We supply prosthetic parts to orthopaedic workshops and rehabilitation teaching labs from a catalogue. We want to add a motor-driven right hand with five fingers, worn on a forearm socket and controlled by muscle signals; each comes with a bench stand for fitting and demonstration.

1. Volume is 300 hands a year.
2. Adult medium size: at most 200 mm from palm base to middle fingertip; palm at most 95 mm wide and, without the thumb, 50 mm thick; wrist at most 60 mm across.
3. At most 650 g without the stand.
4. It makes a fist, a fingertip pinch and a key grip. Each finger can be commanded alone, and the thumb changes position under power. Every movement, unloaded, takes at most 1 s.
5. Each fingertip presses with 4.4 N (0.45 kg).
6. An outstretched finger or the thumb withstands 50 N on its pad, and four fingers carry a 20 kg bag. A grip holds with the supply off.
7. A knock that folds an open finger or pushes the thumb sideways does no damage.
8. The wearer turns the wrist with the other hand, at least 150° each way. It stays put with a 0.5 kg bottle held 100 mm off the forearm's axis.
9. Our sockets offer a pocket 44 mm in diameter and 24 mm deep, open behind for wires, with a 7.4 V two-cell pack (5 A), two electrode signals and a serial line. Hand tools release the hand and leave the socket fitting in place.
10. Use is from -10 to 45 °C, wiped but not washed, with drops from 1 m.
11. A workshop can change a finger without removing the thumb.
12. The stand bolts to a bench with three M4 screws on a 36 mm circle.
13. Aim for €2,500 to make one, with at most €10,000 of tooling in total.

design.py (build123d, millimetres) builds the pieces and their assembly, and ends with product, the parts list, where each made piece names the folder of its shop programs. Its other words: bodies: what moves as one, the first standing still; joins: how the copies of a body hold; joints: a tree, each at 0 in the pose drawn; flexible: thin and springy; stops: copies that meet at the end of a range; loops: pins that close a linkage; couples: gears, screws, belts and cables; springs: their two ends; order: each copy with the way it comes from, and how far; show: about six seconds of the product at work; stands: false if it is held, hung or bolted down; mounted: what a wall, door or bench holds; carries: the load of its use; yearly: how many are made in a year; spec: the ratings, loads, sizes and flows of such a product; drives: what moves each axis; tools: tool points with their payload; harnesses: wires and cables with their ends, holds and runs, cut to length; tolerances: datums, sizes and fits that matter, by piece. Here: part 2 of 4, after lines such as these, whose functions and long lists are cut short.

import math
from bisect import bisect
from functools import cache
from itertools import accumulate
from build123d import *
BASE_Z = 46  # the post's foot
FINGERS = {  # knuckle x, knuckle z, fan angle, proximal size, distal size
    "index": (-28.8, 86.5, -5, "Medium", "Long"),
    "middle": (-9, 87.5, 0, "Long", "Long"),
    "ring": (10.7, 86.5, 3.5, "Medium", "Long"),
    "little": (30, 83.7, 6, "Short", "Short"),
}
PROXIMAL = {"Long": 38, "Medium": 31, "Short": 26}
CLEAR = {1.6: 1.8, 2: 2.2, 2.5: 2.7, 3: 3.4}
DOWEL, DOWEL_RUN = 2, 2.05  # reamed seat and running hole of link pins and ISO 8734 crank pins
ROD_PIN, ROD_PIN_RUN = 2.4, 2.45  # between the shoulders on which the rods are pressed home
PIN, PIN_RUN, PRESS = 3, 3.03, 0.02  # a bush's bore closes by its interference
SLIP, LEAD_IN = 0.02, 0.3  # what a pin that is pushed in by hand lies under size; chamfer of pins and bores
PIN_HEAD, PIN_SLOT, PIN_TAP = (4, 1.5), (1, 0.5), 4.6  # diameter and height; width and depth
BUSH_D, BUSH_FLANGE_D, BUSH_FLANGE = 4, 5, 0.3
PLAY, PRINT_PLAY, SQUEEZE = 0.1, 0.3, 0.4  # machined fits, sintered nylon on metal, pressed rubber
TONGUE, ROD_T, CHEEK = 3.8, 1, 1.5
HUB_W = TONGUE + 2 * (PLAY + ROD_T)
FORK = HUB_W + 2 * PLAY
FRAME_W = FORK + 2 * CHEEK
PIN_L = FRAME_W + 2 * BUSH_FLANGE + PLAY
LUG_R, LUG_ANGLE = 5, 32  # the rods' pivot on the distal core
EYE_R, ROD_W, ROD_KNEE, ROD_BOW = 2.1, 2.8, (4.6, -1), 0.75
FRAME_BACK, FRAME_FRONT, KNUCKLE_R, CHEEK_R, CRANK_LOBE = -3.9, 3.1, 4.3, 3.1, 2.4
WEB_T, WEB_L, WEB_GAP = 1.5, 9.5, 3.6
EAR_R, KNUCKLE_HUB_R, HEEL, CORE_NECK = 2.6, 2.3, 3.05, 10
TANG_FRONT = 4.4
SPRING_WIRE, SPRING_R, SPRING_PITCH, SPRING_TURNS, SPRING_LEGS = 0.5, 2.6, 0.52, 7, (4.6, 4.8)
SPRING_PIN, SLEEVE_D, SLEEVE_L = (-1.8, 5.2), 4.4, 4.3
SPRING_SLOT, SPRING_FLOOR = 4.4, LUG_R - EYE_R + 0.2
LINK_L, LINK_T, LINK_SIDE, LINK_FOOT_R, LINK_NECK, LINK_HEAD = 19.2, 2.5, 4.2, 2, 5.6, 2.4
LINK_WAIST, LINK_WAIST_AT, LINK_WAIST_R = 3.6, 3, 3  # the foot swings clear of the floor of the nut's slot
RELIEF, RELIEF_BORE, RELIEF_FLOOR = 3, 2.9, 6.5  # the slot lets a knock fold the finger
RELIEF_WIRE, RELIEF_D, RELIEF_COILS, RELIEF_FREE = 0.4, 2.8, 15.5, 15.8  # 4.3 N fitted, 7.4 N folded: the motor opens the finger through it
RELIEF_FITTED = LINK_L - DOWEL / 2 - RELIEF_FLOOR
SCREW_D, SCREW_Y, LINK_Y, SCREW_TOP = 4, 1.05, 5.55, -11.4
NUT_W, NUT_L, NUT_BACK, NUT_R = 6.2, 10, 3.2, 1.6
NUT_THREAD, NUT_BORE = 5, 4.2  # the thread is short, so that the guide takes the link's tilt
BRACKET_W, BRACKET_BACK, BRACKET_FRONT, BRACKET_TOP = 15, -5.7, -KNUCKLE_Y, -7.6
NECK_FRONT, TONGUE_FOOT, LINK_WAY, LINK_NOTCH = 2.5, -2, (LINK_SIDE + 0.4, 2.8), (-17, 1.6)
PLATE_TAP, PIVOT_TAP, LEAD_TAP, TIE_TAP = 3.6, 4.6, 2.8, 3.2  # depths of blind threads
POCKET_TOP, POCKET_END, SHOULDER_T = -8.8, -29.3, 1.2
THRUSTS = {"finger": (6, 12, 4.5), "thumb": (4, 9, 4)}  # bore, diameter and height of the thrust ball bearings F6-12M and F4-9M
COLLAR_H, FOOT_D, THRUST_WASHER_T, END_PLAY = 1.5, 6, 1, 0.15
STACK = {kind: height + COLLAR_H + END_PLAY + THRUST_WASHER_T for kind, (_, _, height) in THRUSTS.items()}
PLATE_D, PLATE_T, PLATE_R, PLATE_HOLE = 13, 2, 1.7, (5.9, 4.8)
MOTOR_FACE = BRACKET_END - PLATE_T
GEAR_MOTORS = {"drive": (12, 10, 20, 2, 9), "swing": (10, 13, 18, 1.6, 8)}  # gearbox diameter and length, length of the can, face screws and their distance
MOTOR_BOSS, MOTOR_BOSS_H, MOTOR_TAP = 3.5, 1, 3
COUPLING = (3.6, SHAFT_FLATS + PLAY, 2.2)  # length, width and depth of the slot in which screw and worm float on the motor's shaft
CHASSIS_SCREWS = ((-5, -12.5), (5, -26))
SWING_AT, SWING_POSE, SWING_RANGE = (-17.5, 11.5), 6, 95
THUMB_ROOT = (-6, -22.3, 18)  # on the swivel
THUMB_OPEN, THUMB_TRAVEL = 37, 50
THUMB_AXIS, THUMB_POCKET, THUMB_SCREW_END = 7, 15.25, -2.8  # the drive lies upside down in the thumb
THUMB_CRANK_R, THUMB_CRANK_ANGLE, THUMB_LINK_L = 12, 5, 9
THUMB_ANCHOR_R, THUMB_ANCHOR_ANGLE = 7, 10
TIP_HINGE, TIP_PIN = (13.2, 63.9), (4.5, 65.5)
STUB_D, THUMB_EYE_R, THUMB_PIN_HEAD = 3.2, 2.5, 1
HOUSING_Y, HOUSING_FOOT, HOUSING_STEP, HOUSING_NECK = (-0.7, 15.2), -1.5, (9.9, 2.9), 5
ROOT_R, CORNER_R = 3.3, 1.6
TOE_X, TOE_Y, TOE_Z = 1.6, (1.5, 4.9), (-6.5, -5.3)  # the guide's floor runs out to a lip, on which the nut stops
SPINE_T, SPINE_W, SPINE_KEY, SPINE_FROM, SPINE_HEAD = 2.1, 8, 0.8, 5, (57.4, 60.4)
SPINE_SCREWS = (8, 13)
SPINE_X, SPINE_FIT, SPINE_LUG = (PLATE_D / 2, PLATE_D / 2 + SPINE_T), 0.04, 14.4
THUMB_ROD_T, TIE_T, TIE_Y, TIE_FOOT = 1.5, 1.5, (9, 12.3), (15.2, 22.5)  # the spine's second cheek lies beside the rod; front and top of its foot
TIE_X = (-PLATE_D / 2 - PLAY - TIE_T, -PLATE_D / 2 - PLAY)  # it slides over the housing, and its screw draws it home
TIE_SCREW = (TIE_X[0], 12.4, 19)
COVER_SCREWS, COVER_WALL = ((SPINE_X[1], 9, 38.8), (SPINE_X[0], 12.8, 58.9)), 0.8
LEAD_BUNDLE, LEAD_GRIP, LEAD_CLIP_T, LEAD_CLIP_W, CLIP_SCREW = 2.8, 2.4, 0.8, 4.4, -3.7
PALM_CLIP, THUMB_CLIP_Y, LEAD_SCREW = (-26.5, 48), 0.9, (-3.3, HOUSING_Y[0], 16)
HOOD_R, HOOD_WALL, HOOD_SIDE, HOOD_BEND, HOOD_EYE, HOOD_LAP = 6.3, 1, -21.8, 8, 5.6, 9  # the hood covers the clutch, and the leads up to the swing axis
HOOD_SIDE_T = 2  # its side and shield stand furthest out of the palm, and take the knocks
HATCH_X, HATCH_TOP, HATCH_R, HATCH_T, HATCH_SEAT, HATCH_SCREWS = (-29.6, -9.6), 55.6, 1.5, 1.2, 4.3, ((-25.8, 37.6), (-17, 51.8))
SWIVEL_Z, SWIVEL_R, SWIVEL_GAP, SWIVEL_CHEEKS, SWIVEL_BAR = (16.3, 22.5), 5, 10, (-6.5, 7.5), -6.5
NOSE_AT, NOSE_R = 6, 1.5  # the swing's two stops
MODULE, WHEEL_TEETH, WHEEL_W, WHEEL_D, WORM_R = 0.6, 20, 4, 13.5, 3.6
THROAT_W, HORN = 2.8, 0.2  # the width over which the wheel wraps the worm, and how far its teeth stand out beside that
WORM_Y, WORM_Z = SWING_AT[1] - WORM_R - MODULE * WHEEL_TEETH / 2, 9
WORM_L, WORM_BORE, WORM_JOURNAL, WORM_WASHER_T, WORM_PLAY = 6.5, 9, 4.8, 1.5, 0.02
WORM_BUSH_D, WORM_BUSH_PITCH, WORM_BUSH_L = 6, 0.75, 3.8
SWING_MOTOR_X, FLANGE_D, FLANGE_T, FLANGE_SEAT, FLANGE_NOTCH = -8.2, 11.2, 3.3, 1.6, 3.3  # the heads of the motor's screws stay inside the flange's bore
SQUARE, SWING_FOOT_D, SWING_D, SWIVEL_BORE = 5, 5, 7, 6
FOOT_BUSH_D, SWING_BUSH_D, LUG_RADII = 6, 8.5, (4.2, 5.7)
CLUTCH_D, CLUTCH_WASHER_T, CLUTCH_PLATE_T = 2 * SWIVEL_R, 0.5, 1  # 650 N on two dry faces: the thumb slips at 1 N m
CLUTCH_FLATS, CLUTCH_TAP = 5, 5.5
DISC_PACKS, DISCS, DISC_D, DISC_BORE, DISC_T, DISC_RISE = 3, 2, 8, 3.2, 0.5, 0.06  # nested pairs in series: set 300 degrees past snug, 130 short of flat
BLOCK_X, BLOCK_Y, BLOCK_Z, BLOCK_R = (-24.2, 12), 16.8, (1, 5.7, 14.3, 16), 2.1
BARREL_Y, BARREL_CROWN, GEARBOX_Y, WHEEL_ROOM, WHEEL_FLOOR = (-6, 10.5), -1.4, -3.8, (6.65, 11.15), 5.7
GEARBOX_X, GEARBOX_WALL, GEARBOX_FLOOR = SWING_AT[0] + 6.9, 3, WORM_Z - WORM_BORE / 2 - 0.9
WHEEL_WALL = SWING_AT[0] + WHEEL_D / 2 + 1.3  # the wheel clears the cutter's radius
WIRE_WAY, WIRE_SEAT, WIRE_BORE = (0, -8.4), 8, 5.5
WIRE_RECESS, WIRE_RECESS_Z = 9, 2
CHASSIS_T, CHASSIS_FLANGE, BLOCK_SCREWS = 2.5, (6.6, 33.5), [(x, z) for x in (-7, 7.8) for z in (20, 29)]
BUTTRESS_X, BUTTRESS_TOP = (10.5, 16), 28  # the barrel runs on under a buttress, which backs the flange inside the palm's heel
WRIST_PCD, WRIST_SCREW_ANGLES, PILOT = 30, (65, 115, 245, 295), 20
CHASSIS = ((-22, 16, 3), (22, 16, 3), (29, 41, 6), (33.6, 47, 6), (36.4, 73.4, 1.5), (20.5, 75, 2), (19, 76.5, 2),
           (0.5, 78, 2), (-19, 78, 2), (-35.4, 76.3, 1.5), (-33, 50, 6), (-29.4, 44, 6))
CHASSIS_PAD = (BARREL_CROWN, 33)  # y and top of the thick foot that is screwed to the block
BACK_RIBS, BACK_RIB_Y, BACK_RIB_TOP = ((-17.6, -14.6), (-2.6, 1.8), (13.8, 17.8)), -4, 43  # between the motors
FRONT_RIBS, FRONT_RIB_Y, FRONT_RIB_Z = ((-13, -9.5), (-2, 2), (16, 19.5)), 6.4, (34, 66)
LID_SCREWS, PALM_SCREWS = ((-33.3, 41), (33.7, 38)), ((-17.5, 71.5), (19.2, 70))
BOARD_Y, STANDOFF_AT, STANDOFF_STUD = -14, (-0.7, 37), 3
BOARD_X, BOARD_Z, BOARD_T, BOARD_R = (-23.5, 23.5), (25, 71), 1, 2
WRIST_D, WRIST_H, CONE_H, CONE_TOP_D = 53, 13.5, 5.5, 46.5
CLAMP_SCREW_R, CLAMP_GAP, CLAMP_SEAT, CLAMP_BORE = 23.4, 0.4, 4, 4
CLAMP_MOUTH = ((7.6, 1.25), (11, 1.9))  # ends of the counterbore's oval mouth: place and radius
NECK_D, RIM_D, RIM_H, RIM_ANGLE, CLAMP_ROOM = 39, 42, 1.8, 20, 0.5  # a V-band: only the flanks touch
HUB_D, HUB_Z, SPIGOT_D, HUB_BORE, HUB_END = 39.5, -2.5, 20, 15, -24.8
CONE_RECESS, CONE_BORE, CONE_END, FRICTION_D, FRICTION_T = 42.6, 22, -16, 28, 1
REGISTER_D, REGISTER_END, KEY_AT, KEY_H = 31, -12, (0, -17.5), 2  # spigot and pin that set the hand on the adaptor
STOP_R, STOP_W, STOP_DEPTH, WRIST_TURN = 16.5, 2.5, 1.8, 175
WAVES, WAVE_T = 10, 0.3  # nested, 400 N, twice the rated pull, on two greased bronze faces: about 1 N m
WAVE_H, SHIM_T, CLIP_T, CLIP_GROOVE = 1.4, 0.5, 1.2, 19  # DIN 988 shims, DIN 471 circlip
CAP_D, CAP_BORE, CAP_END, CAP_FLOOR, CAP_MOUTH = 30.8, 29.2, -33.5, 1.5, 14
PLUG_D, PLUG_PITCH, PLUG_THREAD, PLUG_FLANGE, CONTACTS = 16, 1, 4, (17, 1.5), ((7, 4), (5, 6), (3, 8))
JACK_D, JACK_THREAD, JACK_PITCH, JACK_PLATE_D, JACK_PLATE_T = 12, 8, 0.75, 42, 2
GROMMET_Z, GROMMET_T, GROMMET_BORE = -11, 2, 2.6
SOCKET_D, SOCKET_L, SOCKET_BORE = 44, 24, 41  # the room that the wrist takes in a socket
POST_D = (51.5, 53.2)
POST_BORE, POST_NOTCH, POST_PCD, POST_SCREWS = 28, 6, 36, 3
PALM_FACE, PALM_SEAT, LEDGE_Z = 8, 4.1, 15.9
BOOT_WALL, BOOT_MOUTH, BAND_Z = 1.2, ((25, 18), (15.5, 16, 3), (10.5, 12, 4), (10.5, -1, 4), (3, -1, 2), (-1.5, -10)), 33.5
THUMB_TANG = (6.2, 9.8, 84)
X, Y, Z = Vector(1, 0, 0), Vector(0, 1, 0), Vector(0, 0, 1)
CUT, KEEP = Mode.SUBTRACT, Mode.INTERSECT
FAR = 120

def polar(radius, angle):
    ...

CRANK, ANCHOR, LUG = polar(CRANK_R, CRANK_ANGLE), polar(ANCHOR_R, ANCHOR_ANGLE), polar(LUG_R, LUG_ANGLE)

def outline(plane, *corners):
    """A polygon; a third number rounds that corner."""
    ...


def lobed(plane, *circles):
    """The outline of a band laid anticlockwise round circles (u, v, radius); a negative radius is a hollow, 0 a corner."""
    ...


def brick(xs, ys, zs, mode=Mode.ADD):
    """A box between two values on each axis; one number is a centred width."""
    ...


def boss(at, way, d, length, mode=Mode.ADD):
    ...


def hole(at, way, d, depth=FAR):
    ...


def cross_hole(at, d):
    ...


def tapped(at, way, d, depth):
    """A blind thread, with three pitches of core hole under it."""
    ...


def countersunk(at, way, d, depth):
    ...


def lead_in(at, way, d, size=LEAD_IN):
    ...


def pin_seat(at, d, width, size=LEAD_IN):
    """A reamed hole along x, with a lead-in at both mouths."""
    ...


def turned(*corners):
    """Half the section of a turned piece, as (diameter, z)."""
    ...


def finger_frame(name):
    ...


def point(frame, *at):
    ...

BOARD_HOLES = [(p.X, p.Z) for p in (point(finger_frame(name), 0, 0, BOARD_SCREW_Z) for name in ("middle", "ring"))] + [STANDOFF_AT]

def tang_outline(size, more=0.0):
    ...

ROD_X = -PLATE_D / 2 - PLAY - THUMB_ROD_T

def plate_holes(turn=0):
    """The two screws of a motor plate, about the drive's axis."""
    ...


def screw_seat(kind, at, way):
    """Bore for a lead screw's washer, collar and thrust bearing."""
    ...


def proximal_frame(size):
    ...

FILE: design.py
def make_medium_proximal_frame():
    return proximal_frame("Medium")


def make_short_proximal_frame():
    return proximal_frame("Short")


def distal_core(size):
    front, back, waist, neck = tang_outline(size)
    with BuildPart() as core:
        side = lobed(Plane.YZ, (FRAME_BACK, -HEEL, 0), (FRAME_BACK + WEB_T, -HEEL, 0), (0, 0, EAR_R), (*LUG, EYE_R), (TANG_FRONT + 2.5, 7.5, -2.5),
                     (*front, 0), (*back, 0), (*waist, 0), (*neck, 0))
        extrude(side, TONGUE / 2, both=True)
        ears = lobed(Plane.YZ, (FRAME_BACK, -HEEL, 0), (FRAME_BACK + WEB_T, -HEEL, 0), (0, 0, EAR_R), (*LUG, EAR_R - LUG_R + PLAY), (LUG[0] + EAR_R - LUG_R + PLAY, CORE_NECK, 0), (*neck, 0))
        extrude(ears, HUB_W / 2, both=True)
        with Locations(Rot(LUG_ANGLE, 0, 0)):
            brick(SPRING_SLOT, (-20, SPRING_FLOOR), 40, CUT)
        cross_hole((0, 0), PIN)
        pin_seat(LUG, ROD_PIN_RUN, TONGUE)
        cross_hole(SPRING_PIN, DOWEL)
    return core.part


def make_long_distal_core():
    return distal_core("Long")


def make_short_distal_core():
    return distal_core("Short")


def coupling_rod(size):
    """Flat; it bows round the hubs of knuckle and middle joint."""
    length = PROXIMAL[size]
    lug, knee = Vector(LUG[0], length + LUG[1]), Vector(ROD_KNEE[0], length + ROD_KNEE[1])
    along = (knee - ANCHOR).normalized()
    waist = along * 4.5 + ANCHOR + along.rotate(Axis.Z, -90) * (ROD_W / 2 + 4 - ROD_BOW)
    with BuildPart() as rod:
        extrude(lobed(Plane.XY, (*ANCHOR, EYE_R), (waist.X, waist.Y, -4), (knee.X, knee.Y, ROD_W / 2 + 0.3), (lug.X, lug.Y, EYE_R), (0.25, length - 0.55, -EAR_R - 0.25)), ROD_T, Z)
        for at in (ANCHOR, lug):
            hole(at, Z, DOWEL)
    return rod.part


def make_long_coupling_rod():
    return coupling_rod("Long")


def make_medium_coupling_rod():
    return coupling_rod("Medium")


def make_short_coupling_rod():
    return coupling_rod("Short")


def make_drive_link():
    """It pulls with the end of its slot, and pushes through the spring in its bore."""
    half, top = LINK_SIDE / 2, LINK_L + LINK_HEAD
    waist = [(LINK_WAIST_AT, side * (LINK_WAIST / 2 + LINK_WAIST_R), -LINK_WAIST_R) for side in (-1, 1)]
    with BuildPart() as link:
        extrude(lobed(Plane.XY, (0, 0, LINK_FOOT_R), waist[0], (LINK_NECK, -half, 0), (LINK_NECK, half, 0), waist[1]), LINK_T / 2, both=True)
        brick((LINK_NECK, LINK_L), LINK_SIDE, LINK_SIDE)
        extrude(outline(Plane.XY, (LINK_L - LINK_HEAD, -half), (top, -half, 0.4), (top, half, 0.4), (LINK_L - LINK_HEAD, half)), HUB_W / 2, both=True)
        with BuildSketch():
            Circle(DOWEL_RUN / 2)
            with Locations((LINK_L - (RELIEF + PLAY) / 2, 0)):
                SlotCenterToCenter(RELIEF, DOWEL + PLAY)
        extrude(amount=HUB_W, both=True, mode=CUT)
        hole((RELIEF_FLOOR, 0, 0), X, RELIEF_BORE)
    return link.part


def make_relief_spring():
    return ring(RELIEF_D - 2 * RELIEF_WIRE, RELIEF_D, RELIEF_FITTED)


def leg_angle(seat, radius=0.0):
    """The seat's direction from the hinge, and how far beside it a leg that rests there leaves the coil."""
    return math.degrees(math.atan2(seat[1], seat[0])) % 360, math.degrees(math.acos((SPRING_R + SPRING_WIRE / 2 + radius) / math.hypot(*seat)))


WEB_ANGLE, WEB_LEAN = leg_angle((FRAME_BACK + WEB_T, -WEB_GAP))
SPRING_START = WEB_ANGLE - WEB_LEAN
SPRING_SWEEP = 360 * SPRING_TURNS + SPRING_START - sum(leg_angle(SPRING_PIN, (DOWEL + PRESS) / 2))
SPRING_W = SPRING_PITCH * SPRING_SWEEP / 360


def spring_path():
    """Torsion spring about x; one leg lies on the frame's web, the other on a pin of the distal core."""
    coil = Edge.make_helix(SPRING_PITCH, SPRING_W, SPRING_R, lefthand=True).moved(Plane((-SPRING_W / 2, 0, 0), (0, *polar(1, SPRING_START)), X).location)
    into, out = (Vector(0, (coil % end).Y, (coil % end).Z) for end in (0, 1))
    return Wire([Edge.make_line(coil @ 0 - into * SPRING_LEGS[0], coil @ 0), coil, Edge.make_line(coil @ 1, coil @ 1 + out * SPRING_LEGS[1])])


def make_return_spring():
    path = spring_path()
    with BuildPart() as spring:
        with BuildSketch(Plane(path @ 0, z_dir=path % 0)):
            Circle(SPRING_WIRE / 2)
        sweep(path=path, is_frenet=True)
    return spring.part


def make_spring_sleeve():
    """Keeps the coil centred on the joint's pin, and backs the core's ears."""
    return ring(PIN + PLAY, SLEEVE_D, SLEEVE_L)


def make_link_pin():
    """Hardened, and ground over size: a stock m6 dowel would work out of the thin walls."""
    with BuildPart() as pin:
        Cylinder((DOWEL + PRESS) / 2, HUB_W)
        chamfer(pin.edges().filter_by(GeomType.CIRCLE), 0.15)
    return pin.part


def make_rod_pin():
    """A rod is pressed onto each end, up to the shoulder."""
    d, half, shoulder, tip = DOWEL + PRESS, HUB_W / 2, HUB_W / 2 - ROD_T, LEAD_IN / 2
    with BuildPart() as pin:
        revolve(turned((0, 0), (ROD_PIN, 0), (ROD_PIN, shoulder), (d, shoulder), (d, half - tip), (d - 2 * tip, half), (0, half)), Axis.Z)
        mirror(about=Plane.XY)
    return pin.part


def flanged_bush(bore, seat, length, flange):
    """The flange stands on z = 0."""
    d, mouth = seat + PRESS, LEAD_IN / 2
    with BuildPart() as bush:
        revolve(turned((bore, -length), (d - LEAD_IN, -length), (d, LEAD_IN - length), (d, 0), (flange, 0), (flange, BUSH_FLANGE), (bore + 2 * mouth, BUSH_FLANGE), (bore, BUSH_FLANGE - mouth)), Axis.Z)
    return bush.part


def make_joint_bush():
    return flanged_bush(PIN_RUN, BUSH_D, CHEEK, BUSH_FLANGE_D)


def pin_blank(length, head):
    d, half = PIN - SLIP, length / 2
    return ((0, -half), (d - LEAD_IN, -half), (d, 0.5 - half), (d, half), (PIN_HEAD[0], half), (PIN_HEAD[0], half + head - LEAD_IN), (PIN_HEAD[0] - 2 * LEAD_IN, half + head), (0, half + head))


def headed_pin(length, head):
    """Hardened and ground; it is pushed in up to its slotted head, and an M2 screw in its other end keeps it."""
    with BuildPart() as pin:
        revolve(turned(*pin_blank(length, head)), Axis.Z)
        brick(FAR, PIN_SLOT[0], (length / 2 + head - PIN_SLOT[1], FAR), CUT)
        tapped((0, 0, -length / 2), Z, 2, PIN_TAP)
    return pin.part


def make_joint_pin():
    return headed_pin(PIN_L, PIN_HEAD[1])


# ---- Screw drive

COLLAR_Z = PLATE_T + THRUST_WASHER_T + END_PLAY  # from the motor's face
SCREW_FOOT = PLATE_T + END_PLAY + PLAY
THREAD_FROM = {kind: PLATE_T + stack + SHOULDER_T for kind, stack in STACK.items()}
SCREW_L = {"finger": SCREW_TOP - MOTOR_FACE, "thumb": THREAD_FROM["thumb"] + THUMB_POCKET - THUMB_SCREW_END}
NUT_FRONT, NUT_PIN = BRACKET_FRONT - SCREW_Y - PLAY / 2, LINK_Y - SCREW_Y
NUT_SLOT_FLOOR = NUT_PIN - LINK_FOOT_R - PLAY


def coupling_slot(z):
    with BuildSketch(Plane.XY.offset(z)) as sketch:
        SlotOverall(*COUPLING[:2])
    return sketch.sketch


def screw_blank(kind):
    bore, d, height = THRUSTS[kind]
    foot, collar, journal, neck, top, end = FOOT_D - PLAY / 2, d - 1.5, bore - SLIP, SCREW_D - SLIP, COLLAR_Z + COLLAR_H, SCREW_L[kind]
    step = ((journal, top + height - 2 * LEAD_IN), (journal - 2 * LEAD_IN, top + height - LEAD_IN), (neck, top + height - LEAD_IN)) if bore > SCREW_D else ()
    return ((0, SCREW_FOOT), (foot, SCREW_FOOT), (foot, COLLAR_Z), (collar, COLLAR_Z), (collar, top), (journal, top), *step, (neck, THREAD_FROM[kind] - LEAD_IN),
            (SCREW_D, THREAD_FROM[kind]), (SCREW_D, end - 0.5), (SCREW_D - 1, end), (0, end))


def lead_screw(kind):
    """It floats on the flats of the motor's shaft, so no thrust reaches the gearbox."""
    with BuildPart() as screw:
        revolve(turned(*screw_blank(kind)), Axis.Z)
        extrude(coupling_slot(SCREW_FOOT), COUPLING[2], mode=CUT)
    return screw.part


def make_lead_screw():
    return lead_screw("finger")


def make_thumb_lead_screw():
    return lead_screw("thumb")


def make_thrust_washer():
    """Centres the screw's foot, and takes the push that opens the finger."""
    return ring(FOOT_D, THRUSTS["finger"][1], THRUST_WASHER_T)


def make_thumb_thrust_washer():
    return ring(FOOT_D, THRUSTS["thumb"][1], THRUST_WASHER_T)


def make_drive_nut():
    with BuildPart() as nut:
        with BuildSketch(Plane.XZ.offset(NUT_BACK)):
            RectangleRounded(NUT_W, NUT_L, NUT_R)
        extrude(amount=-NUT_BACK - NUT_FRONT)
        brick(LINK_T + 2 * PLAY, (NUT_SLOT_FLOOR, 20), FAR, CUT)
        hole((0, 0, -NUT_L), Z, SCREW_D)
        for side in (1, -1):
            hole(Z * side * NUT_THREAD / 2, Z * side, NUT_BORE)
            brick(LINK_T + 2 * PLAY, (0, 20), (side * NUT_THREAD / 2, side * NUT_L), CUT)
        cross_hole((NUT_PIN, 0), DOWEL)
        lead_in((NUT_W / 2, NUT_PIN, 0), -X, DOWEL, LEAD_IN / 2)
    return nut.part


def face_screws(kind, z=0):
    return [Vector(side * GEAR_MOTORS[kind][4] / 2, 0, z) for side in (1, -1)]


def make_motor_plate():
    with BuildPart() as plate:
        with BuildSketch():
            RectangleRounded(BRACKET_W + 0.4, PLATE_D, PLATE_R)
            Circle(MOTOR_BOSS / 2 + PLAY / 2, mode=CUT)
            with Locations(*plate_holes()):
                Circle(CLEAR[1.6] / 2, mode=CUT)
        extrude(amount=PLATE_T)
        for at in face_screws("drive", PLATE_T):
            countersunk(at, -Z, 2, PLATE_T)
    return plate.part


# ---- Thumb mechanism

THUMB_END = THUMB_POCKET + SHOULDER_T + STACK["thumb"]
THUMB_CRANK = polar(THUMB_CRANK_R, THUMB_CRANK_ANGLE - THUMB_OPEN)
THUMB_ANCHOR = polar(THUMB_ANCHOR_R, THUMB_ANCHOR_ANGLE - THUMB_OPEN)
THUMB_GUIDE = THUMB_AXIS - NUT_BACK - PLAY / 2, THUMB_AXIS + NUT_FRONT + PLAY / 2
SWIVEL_CRANK, SWIVEL_ANCHOR = ((THUMB_ROOT[1] + y, THUMB_ROOT[2] + z) for y, z in (polar(THUMB_CRANK_R, THUMB_CRANK_ANGLE), polar(THUMB_ANCHOR_R, THUMB_ANCHOR_ANGLE)))


def make_thumb_housing():
    back, front = HOUSING_Y
    floor, roof = THUMB_GUIDE
    inner, arch = HOUSING_STEP
    with BuildPart() as housing:
        with BuildSketch(Plane.XY.offset(HOUSING_NECK)):
            with Locations((SPINE_KEY / 2, (back + front) / 2)):
                RectangleRounded(PLATE_D + SPINE_KEY, front - back, PLATE_R)
        extrude(amount=THUMB_END - HOUSING_NECK)
        root = lobed(Plane.YZ, (0, 0, ROOT_R), (TOE_Y[0], TOE_Z[0], 0), (TOE_Y[1], TOE_Z[0], 0), (TOE_Y[1] + CORNER_R, HOUSING_FOOT - CORNER_R, -CORNER_R), (inner, HOUSING_FOOT, 0),
                     (inner + CORNER_R, arch - CORNER_R, -CORNER_R), (roof - CORNER_R, arch - CORNER_R, -CORNER_R), (roof, 0, 0), (front, 0, 0), (front, HOUSING_NECK, 0), (back, HOUSING_NECK, 0))
        extrude(root, FRAME_W / 2, both=True)
        wall = (NUT_W + PLAY) / 2
        brick((-FAR, wall), THUMB_GUIDE, (TOE_Z[1], THUMB_POCKET), CUT)  # the nut's guide; its ends are the thumb's stops
        for (y, z), angle in (((floor, TOE_Z[1]), 90), ((floor, THUMB_POCKET), -45), ((roof, THUMB_POCKET), -135)):  # the lip's relief lies in the floor, and leaves its face flat
            hole(Vector(wall, y, z) + (0, *polar(CORNER_R - PLAY / 2, angle)), -X, 2 * CORNER_R)
        brick((-FAR, LINK_T / 2 + 2 * PLAY), (inner, front), (0, arch + 1), CUT)  # the link's eye passes beside the roof
        brick((TOE_X, FAR), FAR, (-FAR, -ROOT_R), CUT)  # the toe passes the palm's ledge
        brick((SPINE_X[0], 20), (THUMB_AXIS - SPINE_W / 2, THUMB_AXIS + SPINE_W / 2), FAR, CUT)  # the channel keys the spine
        pin_seat((0, 0), BUSH_D, FRAME_W, LEAD_IN / 2)
        screw_seat("thumb", (0, THUMB_AXIS, THUMB_END), -Z)
        for z in SPINE_SCREWS:
            hole((0, THUMB_AXIS, z), X, 2)
        for at in plate_holes(90):
            tapped((-at.X, THUMB_AXIS + at.Y, THUMB_END), -Z, 1.6, PLATE_TAP)
        tapped(LEAD_SCREW, Y, 1.6, LEAD_TAP)
        tapped((-PLATE_D / 2, *TIE_SCREW[1:]), X, 2, TIE_TAP)
    return housing.part


def make_lead_clip():
    """Grips the thumb motor's leads on the chassis. They run along z, over a face at y = 0."""
    x, side = CLIP_SCREW, LEAD_BUNDLE / 2 + LEAD_CLIP_T
    with BuildPart() as clip:
        brick(2 * side, (0, LEAD_GRIP + LEAD_CLIP_T), LEAD_CLIP_W)
        fillet(clip.edges().filter_by(Axis.Z).group_by(Axis.Y)[-1], 1.5)
        brick((0, x - 1.8), (0, LEAD_CLIP_T), LEAD_CLIP_W)
        brick(LEAD_BUNDLE, (0, LEAD_GRIP - LEAD_BUNDLE / 2), FAR, CUT)
        hole((0, LEAD_GRIP - LEAD_BUNDLE / 2, -LEAD_CLIP_W), Z, LEAD_BUNDLE)
        hole((x, 0, 0), Y, CLEAR[1.6])
    return clip.part


def make_thumb_lead_clip():
    """Screwed to the housing's back, it presses the leads on the housing's side, behind the rod."""
    side, back, half = -PLATE_D / 2, HOUSING_Y[0], LEAD_BUNDLE / 2
    outer, front, end = side - LEAD_GRIP - LEAD_CLIP_T, THUMB_CLIP_Y + half, LEAD_SCREW[0] + 1.8
    with BuildPart() as clip:
        hook = outline(Plane.XY.offset(LEAD_SCREW[2]), (end, back), (end, back - LEAD_CLIP_T), (outer, back - LEAD_CLIP_T, 2), (outer, front + LEAD_CLIP_T, 1.5), (side, front + LEAD_CLIP_T), (side, front),
                       (side - LEAD_GRIP, front, half - PLAY), (side - LEAD_GRIP, THUMB_CLIP_Y - half, half - PLAY), (side, THUMB_CLIP_Y - half), (side + 0.6, back))
        extrude(hook, LEAD_CLIP_W / 2, both=True)
        hole(LEAD_SCREW, -Y, CLEAR[1.6])
    return clip.part


def make_thumb_spine():
    """A yoke over the motor: the broad cheek takes the bending, and the slim one beside the rod takes the rod's thrust."""
    y, z = TIP_HINGE
    edges = (THUMB_AXIS - SPINE_W / 2 + SPINE_FIT, THUMB_AXIS + SPINE_W / 2 - SPINE_FIT)
    with BuildPart() as spine:
        brick(SPINE_X, edges, (SPINE_FROM, SPINE_HEAD[1]))
        back, front = TIE_Y
        tie = outline(Plane.YZ.offset(TIE_X[0]), (back, SPINE_FROM), (TIE_FOOT[0], SPINE_FROM), TIE_FOOT, (front, TIE_FOOT[1] + 5, 5), (front, SPINE_HEAD[1]), (back, SPINE_HEAD[1]))
        extrude(tie, TIE_T, X)
        brick((TIE_X[0], 0), TIE_Y, SPINE_HEAD)
        brick((0, SPINE_X[0]), (edges[0], SPINE_LUG), SPINE_HEAD)
        fork = lobed(Plane.YZ, (edges[0], SPINE_HEAD[0], 0), (SPINE_LUG, SPINE_HEAD[0], 0), (y, z, CHEEK_R), (y - CHEEK_R - 1.6, SPINE_HEAD[1] + 1.6, -1.6), (edges[0], SPINE_HEAD[1], 0))
        extrude(fork, FRAME_W / 2, both=True)
        v = SPINE_HEAD[0]
        for u, way, span in ((SPINE_X[0], -1, edges), (TIE_X[1], 1, TIE_Y)):  # the cutter's radius, under the head
            extrude(outline(Plane.XZ.offset(-span[0]), (u - way, v + 1), (u + 2 * way, v + 1), (u + 2 * way, v), (u, v, CORNER_R), (u, v - 2), (u - way, v - 2)), span[1] - span[0], Y)
        brick(FORK, FAR, (SPINE_HEAD[1], FAR), CUT)
        pin_seat(TIP_HINGE, BUSH_D, FRAME_W, LEAD_IN / 2)
        for z in SPINE_SCREWS:
            countersunk((SPINE_X[1], THUMB_AXIS, z), -X, 2, SPINE_T)
        countersunk(TIE_SCREW, X, 2, TIE_T)
        for at in COVER_SCREWS:
            tapped(at, -X, 1.6, PLATE_TAP)
    return spine.part


def make_thumb_core():
    back, front, end = THUMB_TANG
    y, z = TIP_HINGE
    with BuildPart() as core:
        side = lobed(Plane.YZ, (*TIP_PIN, EAR_R), (y, z, CHEEK_R - 0.2), (front + 2, z + 7, -2), (front, end, 0), (back, end, 0))
        extrude(side, HUB_W / 2, both=True)
        boss((0, *TIP_PIN), -X, 2 * EAR_R, PLATE_D / 2)
        boss((0, *TIP_PIN), -X, STUB_D - 0.04, PLAY - ROD_X)
        tapped((ROD_X - PLAY, *TIP_PIN), X, 2, PIVOT_TAP)
        tapped((HUB_W / 2, *TIP_PIN), -X, 2, PIVOT_TAP)
        pin_seat(TIP_HINGE, PIN, HUB_W)
    return core.part


NOSE_LEAN = math.degrees(math.acos((SWING_AT[1] - PALM_FACE - NOSE_R) / NOSE_AT))
NOSES = polar(NOSE_AT, SWING_POSE - NOSE_LEAN), polar(NOSE_AT, SWING_POSE + SWING_RANGE + NOSE_LEAN)
HOOD_SCREW = Vector(THUMB_ROOT[0] + SWIVEL_CHEEKS[0], SWIVEL_BAR + 2, sum(SWIVEL_Z) / 2)
THUMB_PIN_L = SWIVEL_CHEEKS[1] - SWIVEL_CHEEKS[0] + PLAY


def make_thumb_swivel():
    """A nose on each side of its hub meets the block's apron at the end of the swing."""
    x, y, z = THUMB_ROOT
    far, near = (x + side for side in SWIVEL_CHEEKS)
    hollows = [(*polar(SWIVEL_R + CORNER_R + PLAY, angle), -CORNER_R) for angle in (SWING_POSE - NOSE_LEAN + 29, SWING_POSE + SWING_RANGE + NOSE_LEAN - 29)]
    with BuildPart() as swivel:
        plan = lobed(Plane.XY, (far, -40, 0), (near, -40, 0), (near, SWIVEL_BAR - 2, 0), (*NOSES[0], NOSE_R), hollows[0], (0, 0, SWIVEL_R), hollows[1], (*NOSES[1], NOSE_R), (far, SWIVEL_BAR + 4, 0))
        extrude(plan, 30, Z)
        side = lobed(Plane.YZ, (y, z, 3), (y + 5, SWIVEL_Z[0] - 2, -2), (10, SWIVEL_Z[0], 0), (10, SWIVEL_Z[1], 0), (y + 7, SWIVEL_Z[1], 0))
        extrude(side, 20, both=True, mode=KEEP)
        left, right = x - SWIVEL_GAP / 2, x + SWIVEL_GAP / 2
        extrude(outline(Plane.XY, (left, -40), (right, -40), (right, SWIVEL_BAR, CORNER_R), (left, SWIVEL_BAR, CORNER_R)), 30, Z, mode=CUT)
        hole((0, 0, 0), Z, SWIVEL_BORE)
        lead_in((0, 0, SWIVEL_Z[0]), Z, SWIVEL_BORE)
        boss((far, *SWIVEL_ANCHOR), -X, STUB_D - 0.04, THUMB_ROD_T + 2 * PLAY)
        hole((x, *SWIVEL_ANCHOR), -X, 2)
        tapped(HOOD_SCREW, X, 2, PLATE_TAP)
        for at in ((y, z), SWIVEL_CRANK):
            cross_hole(at, PIN)
            lead_in((near, *at), -X, PIN)
    return swivel.part

def hood_body(wall=0.0):
    """A drum over the clutch, and a duct from it round the thumb's housing to the boot's side. With a wall: the room in them, open toward the boot."""
    x, y, z = THUMB_ROOT
    foot, top, lean = SWIVEL_Z[1], CHASSIS_FLANGE[1] - wall, math.radians(SWING_POSE + SWING_RANGE - 90)
    side, cheek, front = HOOD_SIDE + HOOD_SIDE_T * bool(wall), x + ROD_X - PRINT_PLAY - 0.8 * wall, y + HOUSING_Y[1] + PRINT_PLAY + 0.8 * wall
    high, low = ((y + u + PRINT_PLAY, z + v - 0.5 - 1.2 * wall) for u, v, _ in BOOT_MOUTH[1:3])
    back = [(SWING_AT[1] - PALM_FACE - PRINT_PLAY - wall + u * math.sin(lean)) / math.cos(lean) for u in (0, side)]  # along the palm, at the end of the swing
    with BuildPart() as hood:
        plan = outline(Plane.XY.offset(foot + wall), (side, low[0]), (cheek, low[0]), (cheek, front, PRINT_PLAY + wall), (0, front, 2), (0, back[0]), (side, back[1], HOOD_BEND - wall))
        extrude(plan, top - foot - wall, Z)
        boss((0, 0, foot), Z, 2 * (HOOD_R - wall), top - foot)
        extrude(outline(Plane.YZ, low, high, (high[0], FAR), (low[0], FAR)), 30, both=True, mode=CUT)
        extrude(outline(Plane.XZ, (side, low[1] - 1), (side + 9, top), (side, top)), 30, both=True, mode=CUT)
    return hood.part


def make_swivel_hood():
    x, y, z = HOOD_SCREW
    with BuildPart() as hood:
        add(hood_body())
        add(hood_body(HOOD_WALL), mode=CUT)
        brick((x - HOOD_WALL, x), (y - 2.5, y + 2.5), (z - 2.5, SWIVEL_Z[1]))
        mouth, eaves = THUMB_ROOT[1] + BOOT_MOUTH[2][0] + 1, THUMB_ROOT[2] + BOOT_MOUTH[2][1] - 1.6
        shield = outline(Plane.YZ.offset(HOOD_SIDE), (mouth, SWIVEL_Z[1]), (mouth, eaves), (mouth - HOOD_LAP, eaves, 2.8), (mouth - HOOD_LAP, SWIVEL_Z[1], 2.8))
        extrude(shield, HOOD_SIDE_T, X)  # laps over the boot's side
        hole(HOOD_SCREW, -X, CLEAR[2])
        hole((0, 0, 0), Z, HOOD_EYE)
        lead_in((0, 0, CHASSIS_FLANGE[1] - HOOD_WALL), Z, HOOD_EYE, 0.6)
    return hood.part


def make_thumb_pin():
    return headed_pin(THUMB_PIN_L, THUMB_PIN_HEAD)


THUMB_LINK_EYES = {(0, 0): DOWEL_RUN, (THUMB_LINK_L, 0): PIN_RUN}


def make_thumb_link():
    """Waisted, to swing past the nut and the guide's roof."""
    with BuildPart() as link:
        extrude(lobed(Plane.XY, (0, 0, LINK_FOOT_R), (3.8, -3.3, -2.6), (THUMB_LINK_L, 0, THUMB_EYE_R), (4.4, 4.4, -2.6)), LINK_T, Z)
        for at, d in THUMB_LINK_EYES.items():
            hole(at, Z, d)
    return link.part


THUMB_ROD_L = math.dist(THUMB_ANCHOR, TIP_PIN)


def make_thumb_rod():
    """50 N on the pad push it with 148 N at most; it buckles at 400."""
    waist = ROD_W / 2 + 0.4 + 4
    with BuildPart() as rod:
        extrude(lobed(Plane.XY, (0, 0, EAR_R), (5, -waist, -4), (THUMB_ROD_L - 5, -waist, -4), (THUMB_ROD_L, 0, EAR_R), (THUMB_ROD_L - 5, waist, -4), (5, waist, -4)), THUMB_ROD_T, Z)
        for x in (0, THUMB_ROD_L):
            hole((x, 0, 0), Z, STUB_D)
    return rod.part


# ---- Swing drive, wrist block and chassis

WORM_LEAD = math.pi * MODULE
WORM_MIDDLE = SWING_MOTOR_X - SWING_AT[0]  # from the motor's face
WORM_FOOT, WORM_END = FLANGE_T + PLAY, SWING_MOTOR_X - BLOCK_X[0] - 0.4
WORM_SHOULDERS = FLANGE_T + WORM_WASHER_T, SWING_MOTOR_X - BLOCK_X[0] - GEARBOX_WALL - 2 * PLAY
WORM_ROOT = 2 * (WORM_R - 1.25 * MODULE)
WORM_NECK = WORM_ROOT - PLAY
HELIX_ANGLE = math.degrees(math.atan(MODULE / 2 / WORM_R))
BACKLASH = 0.05
WRIST_SCREWS = [polar(WRIST_PCD / 2, angle) for angle in WRIST_SCREW_ANGLES]
FLANGE_SCREW = (SWING_MOTOR_X - FLANGE_T / 2, BARREL_Y[0], WORM_Z)


def worm_blank():
    start, end, tip = WORM_MIDDLE - WORM_L / 2, WORM_MIDDLE + WORM_L / 2, 2 * (WORM_R + MODULE)
    inner, outer = WORM_JOURNAL - 2 * SLIP, PIN - 2 * SLIP
    return ((0, WORM_FOOT), (inner - LEAD_IN, WORM_FOOT), (inner, WORM_FOOT + LEAD_IN), (inner, WORM_SHOULDERS[0]), (WORM_NECK, WORM_SHOULDERS[0]), (WORM_NECK, start), (tip, start), (tip, end),
            (WORM_NECK, end), (WORM_NECK, WORM_SHOULDERS[1]), (outer, WORM_SHOULDERS[1]), (outer, WORM_END - LEAD_IN), (outer - 2 * LEAD_IN, WORM_END), (0, WORM_END))


def make_worm():
    slope = math.tan(math.radians(20))
    gap = [(r, side * (WORM_LEAD / 4 + (r - WORM_R) * slope)) for r, side in ((WORM_ROOT / 2, -1), (WORM_R + 1.3 * MODULE, -1), (WORM_R + 1.3 * MODULE, 1), (WORM_ROOT / 2, 1))]
    groove = sweep(outline(Plane.XZ, *gap), Helix(WORM_LEAD, WORM_LEAD, WORM_R), is_frenet=True)
    with BuildPart() as worm:
        revolve(turned(*worm_blank()), Axis.Z)
        for turn in range(5):
            add(Pos(0, 0, WORM_MIDDLE + (turn - 2.5) * WORM_LEAD) * groove, mode=CUT)
        extrude(coupling_slot(WORM_FOOT), COUPLING[2], mode=CUT)
    return worm.part


def make_worm_washer():
    """The worm's inner bearing; it leads the thrust into the motor flange."""
    return ring(WORM_JOURNAL, WORM_BORE - SLIP, WORM_WASHER_T)


def worm_bush_blank():
    d, end = WORM_BUSH_D, 0.4
    return ((PIN, 0), (d - 2 * end, 0), (d, end), (d, WORM_BUSH_L), (PIN, WORM_BUSH_L))


def make_worm_bush():
    """The worm's outer bearing, threaded outside: it is screwed in until the end play is gone, and held by thread lock."""
    with BuildPart() as bush:
        revolve(turned(*worm_bush_blank()), Axis.Z)
        brick(FAR, PIN_SLOT[0], (WORM_BUSH_L - PIN_SLOT[1], FAR), CUT)
    return bush.part


def flange_blank():
    d, bore = FLANGE_D - 2 * SLIP, MOTOR_BOSS + PLAY
    return ((bore, 0), (d, 0), (d, FLANGE_T - LEAD_IN), (d - 2 * LEAD_IN, FLANGE_T), (bore, FLANGE_T))


def make_motor_flange():
    """Screwed to the swing motor's face; a screw across it takes thrust and torque into the block."""
    with BuildPart() as flange:
        revolve(turned(*flange_blank()), Axis.Z)
        for at in face_screws("swing"):
            hole(at, Z, CLEAR[1.6])
            with BuildSketch(Plane.XY.offset(FLANGE_SEAT)):
                SlotCenterPoint((2 * at.X, 0), (at.X, 0), FLANGE_NOTCH)
            extrude(amount=FLANGE_T, mode=CUT)
        hole((0, 0, FLANGE_T / 2), Y, 2)
    return flange.part


def throat(z):
    """How far the wheel's teeth stand out round the worm, that far from its middle plane."""
    return math.hypot(WORM_R, z) - WORM_R


def tooth_gap(z):
    pitch, pressure, shift = MODULE * WHEEL_TEETH / 2, math.radians(20), throat(z)
    base, root, tip = pitch * math.cos(pressure), pitch - 1.25 * MODULE + min(shift, HORN), WHEEL_D / 2 + PLAY
    foot, middle = max(base, root + PLAY), 180 / WHEEL_TEETH + math.degrees(z * MODULE / 2 / WORM_R / pitch)

    def flank_point(r, side):
        involute = [math.tan(a) - a for a in (pressure, math.acos(base / max(r, base)))]
        return polar(r, middle + side * math.degrees(((WORM_LEAD / 2 + BACKLASH) / 2 - shift * math.tan(pressure)) / pitch - involute[0] + involute[1]))

    with BuildSketch(Plane.XY.offset(z)) as gap:
        with BuildLine():
            for side in (-1, 1):
                Line(flank_point(root, side), flank_point(foot, side))
                ThreePointArc(*(flank_point(r, side) for r in (foot, (foot + tip) / 2, tip)))
            for r in (root, tip):
                Line(flank_point(r, -1), flank_point(r, 1))
        make_face()
    return gap.sketch


def make_worm_wheel():
    """Bronze, throated round the worm: 320 MPa on its flanks at the rated torque, 500 when the clutch slips."""
    with BuildPart() as gap:
        loft([tooth_gap(k * (WHEEL_W / 2 + PLAY)) for k in (-1, 0, 1)])
    with BuildPart() as wheel:
        Cylinder(WHEEL_D / 2, WHEEL_W)
        Torus(SWING_AT[1] - WORM_Y, WORM_R - MODULE, mode=CUT)
        with PolarLocations(0, WHEEL_TEETH):
            add(gap.part, mode=CUT)
        brick(SQUARE, SQUARE, FAR, CUT)
    return wheel.part


DISC_Z, PACK_H = SWIVEL_Z[1] + CLUTCH_PLATE_T, DISCS * DISC_T + DISC_RISE
SHAFT_Z = (GEARBOX_FLOOR - PLAY, WORM_Z - WHEEL_W / 2 + PLAY, WORM_Z + WHEEL_W / 2, BLOCK_Z[2] + BUSH_FLANGE + PLAY / 2, SWIVEL_Z[0] - CLUTCH_WASHER_T, SWIVEL_Z[1] - 0.3, DISC_Z - 2 * PLAY)


def swing_shaft_blank():
    foot, wheel, journal, collar, seat, _, top = SHAFT_Z
    lower, corners, upper, pilot = SWING_FOOT_D - 2 * SLIP, SQUARE + 1.4, SWING_D - 2 * SLIP, SWIVEL_BORE - SLIP
    return ((0, foot), (lower - 2 * LEAD_IN, foot), (lower, foot + LEAD_IN), (lower, wheel), (corners, wheel + 0.7), (corners, journal), (upper - LEAD_IN, journal), (upper, journal + LEAD_IN), (upper, collar),
            (CLUTCH_D, collar), (CLUTCH_D, seat), (pilot, seat), (pilot, top - LEAD_IN), (pilot - LEAD_IN, top), (0, top))


def make_swing_shaft():
    """The worm wheel is pressed onto its square; a screw in its foot keeps it from lifting."""
    with BuildPart() as shaft:
        revolve(turned(*swing_shaft_blank()), Axis.Z)
        with PolarLocations(0, 4):
            brick(((SQUARE + PRESS) / 2, 5), 10, SHAFT_Z[1:3], CUT)
        with PolarLocations(0, 2):
            brick(10, (CLUTCH_FLATS / 2, 5), SHAFT_Z[5:], CUT)
        tapped((0, 0, SHAFT_Z[0]), Z, 3, PIVOT_TAP)
        tapped((0, 0, SHAFT_Z[-1]), -Z, 3, CLUTCH_TAP)
    return shaft.part


def make_swing_bush():
    return flanged_bush(SWING_D, SWING_BUSH_D, BLOCK_Z[2] - SHAFT_Z[2] - PLAY / 2, CLUTCH_D)


def make_foot_bush():
    return flanged_bush(SWING_FOOT_D, FOOT_BUSH_D, WHEEL_ROOM[0] - GEARBOX_FLOOR, FOOT_BUSH_D + 1.5)


def make_clutch_washer():
    return ring(SWIVEL_BORE + 2 * PLAY, CLUTCH_D, CLUTCH_WASHER_T)


def make_clutch_plate():
    """Keyed to the shaft, so that a slipping thumb doesn't turn the screw."""
    with BuildPart() as plate:
        with BuildSketch(mode=Mode.PRIVATE) as keyhole:
            Circle(SWIVEL_BORE / 2 + PLAY)
            Rectangle(CLUTCH_D, CLUTCH_FLATS + PLAY, mode=KEEP)
        boss((0, 0, 0), Z, CLUTCH_D, CLUTCH_PLATE_T)
        extrude(keyhole.sketch, CLUTCH_PLATE_T, mode=CUT)
    return plate.part


def gear_case(z, lug):
    x, y = SWING_AT
    return lobed(Plane.XY.offset(z), (BLOCK_X[0], GEARBOX_Y + 2, 0), (BLOCK_X[0] + 1, GEARBOX_Y, 0), (FLANGE_SCREW[0] - 3, BARREL_Y[0], 0), (GEARBOX_X, BARREL_Y[0], 0),
                 (GEARBOX_X, min(y + lug, BLOCK_Y), 0), (x, y, lug), (BLOCK_X[0], PALM_FACE if z > WHEEL_ROOM[0] else WHEEL_FLOOR, 0))


def make_wrist_block():
    foot, step, deck, top = BLOCK_Z
    x, y = SWING_AT
    inner = GEARBOX_X
    with BuildPart() as block:
        extrude(outline(Plane.XY.offset(foot), (inner, -BLOCK_Y, 4), (BLOCK_X[1], -BLOCK_Y, 4), (BLOCK_X[1], BLOCK_Y, 4), (inner, BLOCK_Y)), step - foot, Z)
        boss((0, 0, foot), -Z, PILOT - 0.04, 1)
        brick((inner, BUTTRESS_X[1]), BARREL_Y, (foot, deck))
        plan, face, (side, end) = Plane.XY.offset(deck), CHASSIS_FLANGE[0], BUTTRESS_X
        crown = outline(plan, (inner - 3, face), (inner - 3, CHASSIS_T), (inner, CHASSIS_T, BLOCK_R), (inner, BARREL_CROWN), (end, BARREL_CROWN), (end, face))
        flange = outline(plan, (inner, CHASSIS_T), (end, CHASSIS_T), (end, face), (inner + 1, face, BLOCK_R), (inner, face + 1))
        buttress = outline(plan, (side - 3, CHASSIS_T), (end, CHASSIS_T), (end, BARREL_Y[1]), (side, BARREL_Y[1]), (side, face, BLOCK_R), (side - 3, face))
        for sketch, height in ((crown, top), (flange, CHASSIS_FLANGE[1]), (buttress, BUTTRESS_TOP)):
            extrude(sketch, height - deck, Z)
        extrude(gear_case(GEARBOX_FLOOR, LUG_RADII[0]), deck - GEARBOX_FLOOR, Z)
        extrude(gear_case(WHEEL_ROOM[1], LUG_RADII[1]), deck - WHEEL_ROOM[1], Z)
        brick((BLOCK_X[0], inner), (CHASSIS_T, PALM_FACE), (deck, CHASSIS_FLANGE[1]))  # the apron stops the swing, and closes the palm behind the swivel
        hole((x, y, deck), Z, CLUTCH_D + 6 * PLAY)
        hole((x, y, SWIVEL_Z[1] - PRINT_PLAY), Z, 2 * (HOOD_R + PRINT_PLAY))
        brick((-FAR, WHEEL_WALL), (WHEEL_FLOOR, FAR), WHEEL_ROOM, CUT)
        hole((x, y, WORM_Z), Z, SWING_BUSH_D)
        lead_in((x, y, deck), -Z, SWING_BUSH_D)
        hole((x, y, WORM_Z), -Z, FOOT_BUSH_D)
        hole((SWING_MOTOR_X - FLANGE_T - 2 * PLAY, WORM_Y, WORM_Z), X, FLANGE_D)
        hole((BLOCK_X[0] + GEARBOX_WALL, WORM_Y, WORM_Z), X, WORM_BORE)
        cross_hole((WORM_Y, WORM_Z), WORM_BUSH_D)
        countersunk(FLANGE_SCREW, Y, 2, WORM_Y - BARREL_Y[0])
        hole(WIRE_WAY, Z, WIRE_SEAT)
        hole(WIRE_WAY, Z, WIRE_RECESS, WIRE_RECESS_Z)
        for at in WRIST_SCREWS:
            hole(at, Z, CLEAR[3])
        for x, z in BLOCK_SCREWS:
            hole((x, 0, z), Y, 3)
    return block.part


def make_wire_bush():
    """Lines the block's hole for the wrist's wires. The hub traps its flange."""
    d, flange, foot, top, mouth = WIRE_SEAT + 4 * PRESS, WIRE_RECESS - 2 * PLAY, BLOCK_Z[0] + 2 * PLAY, BLOCK_Z[1], WIRE_BORE + 1
    with BuildPart() as bush:
        revolve(turned((mouth, foot), (flange, foot), (flange, WIRE_RECESS_Z), (d, WIRE_RECESS_Z), (d, top - 0.5), (d - 0.6, top), (mouth, top),
                       (WIRE_BORE, top - 0.8), (WIRE_BORE, foot + 0.8)), Axis.Z)
    return bush.part


BRACKET_SCREWS = [point(finger_frame(name), x, BRACKET_BACK, z) for name in FINGERS for x, z in CHASSIS_SCREWS]
PALM_CLIP_FRAME = Pos(PALM_CLIP[0], CHASSIS_T, PALM_CLIP[1]) * Rot(0, 90, 0)


def make_chassis():
    """Ribs on both faces overlap, and lead a carried load from the brackets into the thick foot: 130 MPa in the ribs under 20 kg."""
    with BuildPart() as chassis:
        extrude(outline(Plane.XZ.offset(-CHASSIS_PAD[0]), *CHASSIS), CHASSIS_T - CHASSIS_PAD[0], Y)
        brick(FAR, (-FAR, 0), (CHASSIS_PAD[1], FAR), CUT)
        for rib in BACK_RIBS:
            brick(rib, (BACK_RIB_Y, 0), (BLOCK_Z[3], BACK_RIB_TOP))
        for rib in FRONT_RIBS:
            brick(rib, (CHASSIS_T, FRONT_RIB_Y), FRONT_RIB_Z)
        for name in FINGERS:  # the links swing through these notches
            with BuildSketch(Plane(finger_frame(name) * Plane.XZ.location)):
                RectangleRounded(LINK_WAY[0], -2 * LINK_NOTCH[0], LINK_NOTCH[1])
            extrude(amount=-20, mode=CUT)
        for at in BRACKET_SCREWS:
            hole(at, Y, 2)
        hole(point(PALM_CLIP_FRAME, CLIP_SCREW, 0, 0), -Y, 1.6)
        tapped((STANDOFF_AT[0], BACK_RIB_Y, STANDOFF_AT[1]), Y, 2, PLATE_TAP)
        for x, z in BLOCK_SCREWS:
            countersunk((x, CHASSIS_PAD[0], z), Y, 3, FAR)
        for x, z in PALM_SCREWS + HATCH_SCREWS:
            hole((x, 0, z), Y, 2)
    return chassis.part


def make_controller_board():
    """Lies in x and y as it does in x and z of the hand."""
    with BuildPart() as board:
        extrude(outline(Plane.XY, *((BOARD_X[i], BOARD_Z[k], BOARD_R) for i, k in ((0, 0), (1, 0), (1, 1), (0, 1)))), BOARD_T, Z)
        for at in BOARD_HOLES:
            hole(at, Z, CLEAR[2])
    return board.part


# ---- Wrist

CLAMP_Z, CONE_FLOOR, SOCKET_END = -(WRIST_H + CONE_H) / 2, HUB_Z - FRICTION_T, -WRIST_H - SOCKET_L
CLIP_Z = CONE_END - FRICTION_T - 2 * SHIM_T - WAVE_H - (WAVES - 1) * WAVE_T - CLIP_T
STOP_ANGLE = 90  # from x: the stop pin stands under the wrist block, which traps it
STOP_Z = BLOCK_Z[0] - HUB_W / 2
STOP_SWEEP = WRIST_TURN - math.degrees((STOP_W - DOWEL) / 2 / STOP_R)


def hub_blank():
    top = BLOCK_Z[0]
    return ((HUB_BORE, HUB_END), (SPIGOT_D - 1, HUB_END), (SPIGOT_D - 0.06, HUB_END + 0.5), (SPIGOT_D - 0.06, CLIP_Z), (CLIP_GROOVE, CLIP_Z), (CLIP_GROOVE, CLIP_Z + CLIP_T + PLAY),
            (SPIGOT_D - 0.06, CLIP_Z + CLIP_T + PLAY), (SPIGOT_D - 0.06, HUB_Z), (HUB_D, HUB_Z), (HUB_D, top), (PILOT + 0.6, top), (PILOT, top - 0.3), (PILOT, top - 1.3), (HUB_BORE, top - 5))


def make_wrist_hub():
    with BuildPart() as hub:
        revolve(turned(*hub_blank()), Axis.Z)
        for at in WRIST_SCREWS:
            hole((*at, HUB_Z), Z, 3)
        hole((*polar(STOP_R, STOP_ANGLE), HUB_Z), Z, DOWEL)
        hole((0, 0, HUB_END), Z, PLUG_D, PLUG_THREAD + 2 * PLUG_PITCH)
    return hub.part


def flank(d, side):
    """The V-band's upper (1) or lower flank at that diameter."""
    return d, CLAMP_Z + side * (RIM_H + (RIM_D - d) / 2 * math.tan(math.radians(RIM_ANGLE)))


def cone_blank():
    seat, spigot = CAP_BORE + 3 * PRESS, REGISTER_D - 2 * SLIP
    return ((CONE_BORE, CONE_END), (seat - 0.6, CONE_END), (seat, CONE_END + 0.5), (seat, REGISTER_END), (spigot - LEAD_IN, REGISTER_END), (spigot, REGISTER_END + 0.5), (spigot, CLAMP_Z),
            (RIM_D, CLAMP_Z), flank(RIM_D, 1), flank(NECK_D, 1), (NECK_D, -CONE_H), (WRIST_D, -CONE_H), (WRIST_D, 0.4 - CONE_H), (CONE_TOP_D, 0), (CONE_RECESS, 0),
            (CONE_RECESS, CONE_FLOOR), (CONE_BORE, CONE_FLOOR))


def make_wrist_cone():
    with BuildPart() as cone:
        revolve(turned(*cone_blank()), Axis.Z)
        with BuildSketch(Plane.XY.offset(CONE_FLOOR)):  # the stop pin's groove
            with BuildLine(mode=Mode.PRIVATE):
                arc = CenterArc((0, 0), STOP_R, STOP_ANGLE - STOP_SWEEP, 2 * STOP_SWEEP)
            SlotArc(arc, STOP_W)
        extrude(amount=-STOP_DEPTH, mode=CUT)
        hole((*KEY_AT, CLAMP_Z), Z, DOWEL + 2 * PLAY, KEY_H + 0.5)
    return cone.part


def clamp_blank():
    top, lip, floor = -CONE_H - PLAY, NECK_D + CLAMP_ROOM, RIM_D + CLAMP_ROOM
    return ((lip, -WRIST_H), (WRIST_D, -WRIST_H), (WRIST_D, top), (lip, top), flank(lip, 1), flank(floor, 1), flank(floor, -1), flank(lip, -1))


def make_wrist_clamp():
    """One of four quadrants; tangential screws draw their flanks over the rims, which presses the cone on the adaptor with about 3 kN."""
    with BuildPart() as clamp:
        revolve(turned(*clamp_blank()), Axis.Z)
        brick((CLAMP_GAP / 2, FAR), (CLAMP_GAP / 2, FAR), FAR, KEEP)
        tapped((CLAMP_SCREW_R, CLAMP_GAP / 2, CLAMP_Z), Y, 2, PIVOT_TAP)
        hole((0, CLAMP_SCREW_R, CLAMP_Z), X, CLEAR[2])
        hole((CLAMP_SEAT, CLAMP_SCREW_R, CLAMP_Z), X, CLAMP_BORE)
        extrude(lobed(Plane.XZ.offset(-CLAMP_SCREW_R), *((x, CLAMP_Z, radius) for x, radius in CLAMP_MOUTH)), FAR, Y, mode=CUT)  # takes off the feather edge
    return clamp.part


def make_wrist_bush():
    """Pressed in, its bore closes by 0.03 and leaves the hub 0.03 of play."""
    with BuildPart() as bush:
        d, end = CONE_BORE + 1.5 * PRESS, CONE_END + 0.3
        revolve(turned((SPIGOT_D, end), (d - 0.5, end), (d, end + 0.5), (d, CONE_FLOOR), (FRICTION_D, CONE_FLOOR), (FRICTION_D, HUB_Z), (SPIGOT_D + 0.8, HUB_Z), (SPIGOT_D, HUB_Z - 0.4)), Axis.Z)
    return bush.part


def ring(bore, d, height):
    with BuildPart() as washer:
        with BuildSketch():
            Circle(d / 2)
            Circle(bore / 2, mode=CUT)
        extrude(amount=height)
    return washer.part


def make_friction_washer():
    return ring(SPIGOT_D + 0.2, FRICTION_D, FRICTION_T)


def make_plug_cap():
    """Guards springs and contacts while the hand is off the arm."""
    with BuildPart() as cap:
        revolve(turned((CAP_MOUTH, CAP_END), (CAP_D - 2, CAP_END), (CAP_D, CAP_END + 1), (CAP_D, REGISTER_END), (CAP_BORE + 0.6, REGISTER_END), (CAP_BORE, REGISTER_END - LEAD_IN),
                       (CAP_BORE, CAP_END + CAP_FLOOR), (CAP_MOUTH, CAP_END + CAP_FLOOR)), Axis.Z)
    return cap.part


def make_wire_grommet():
    """Keeps pull and shaking off the plug's solder joints."""
    return ring(GROMMET_BORE, HUB_BORE + SQUEEZE, GROMMET_T)


def adaptor_blank():
    top, end, seat = -WRIST_H - PLAY, SOCKET_END, SOCKET_END + JACK_PLATE_T
    return ((JACK_PLATE_D, end), (SOCKET_D - 1, end), (SOCKET_D, end + 0.5), (SOCKET_D, top), (NECK_D, top), flank(NECK_D, -1), flank(RIM_D, -1), (RIM_D, CLAMP_Z),
            (REGISTER_D, CLAMP_Z), (REGISTER_D, top - 2), (SOCKET_BORE, top - 2), (SOCKET_BORE, seat), (JACK_PLATE_D, seat))


def make_socket_adaptor():
    """Knurled outside, for its grip in the socket's laminate or in the post."""
    with BuildPart() as adaptor:
        revolve(turned(*adaptor_blank()), Axis.Z)
        hole((*KEY_AT, CLAMP_Z), -Z, DOWEL, 10)
    return adaptor.part


def make_socket_plate():
    """Pressed into the adaptor's end; it carries the arm's half of the wrist connector."""
    d = JACK_PLATE_D + 3 * PRESS
    with BuildPart() as plate:
        revolve(turned((JACK_THREAD, 0), (d, 0), (d, JACK_PLATE_T - LEAD_IN), (d - LEAD_IN, JACK_PLATE_T), (JACK_THREAD, JACK_PLATE_T)), Axis.Z)
    return plate.part


POST_HOLES = [(*polar(POST_PCD / 2, 360 * k / POST_SCREWS - 90), -BASE_Z) for k in range(POST_SCREWS)]


def post_blank():
    top, bore = -WRIST_H - PLAY, SOCKET_D - 4.5 * PRESS
    return ((POST_BORE, -BASE_Z), (POST_D[1], -BASE_Z), (POST_D[0], top), (bore + 1, top), (bore, -WRIST_H - 1), (bore, SOCKET_END), (POST_BORE, SOCKET_END))


def make_display_post():
    with BuildPart() as post:
        revolve(turned(*post_blank()), Axis.Z)
        brick(POST_NOTCH, (0, FAR), (-BASE_Z, POST_NOTCH - BASE_Z), CUT)  # way out for the supply lead
        for at in POST_HOLES:  # M4, to the bench
            hole(at, Z, 4, BASE_Z + SOCKET_END)
    return post.part
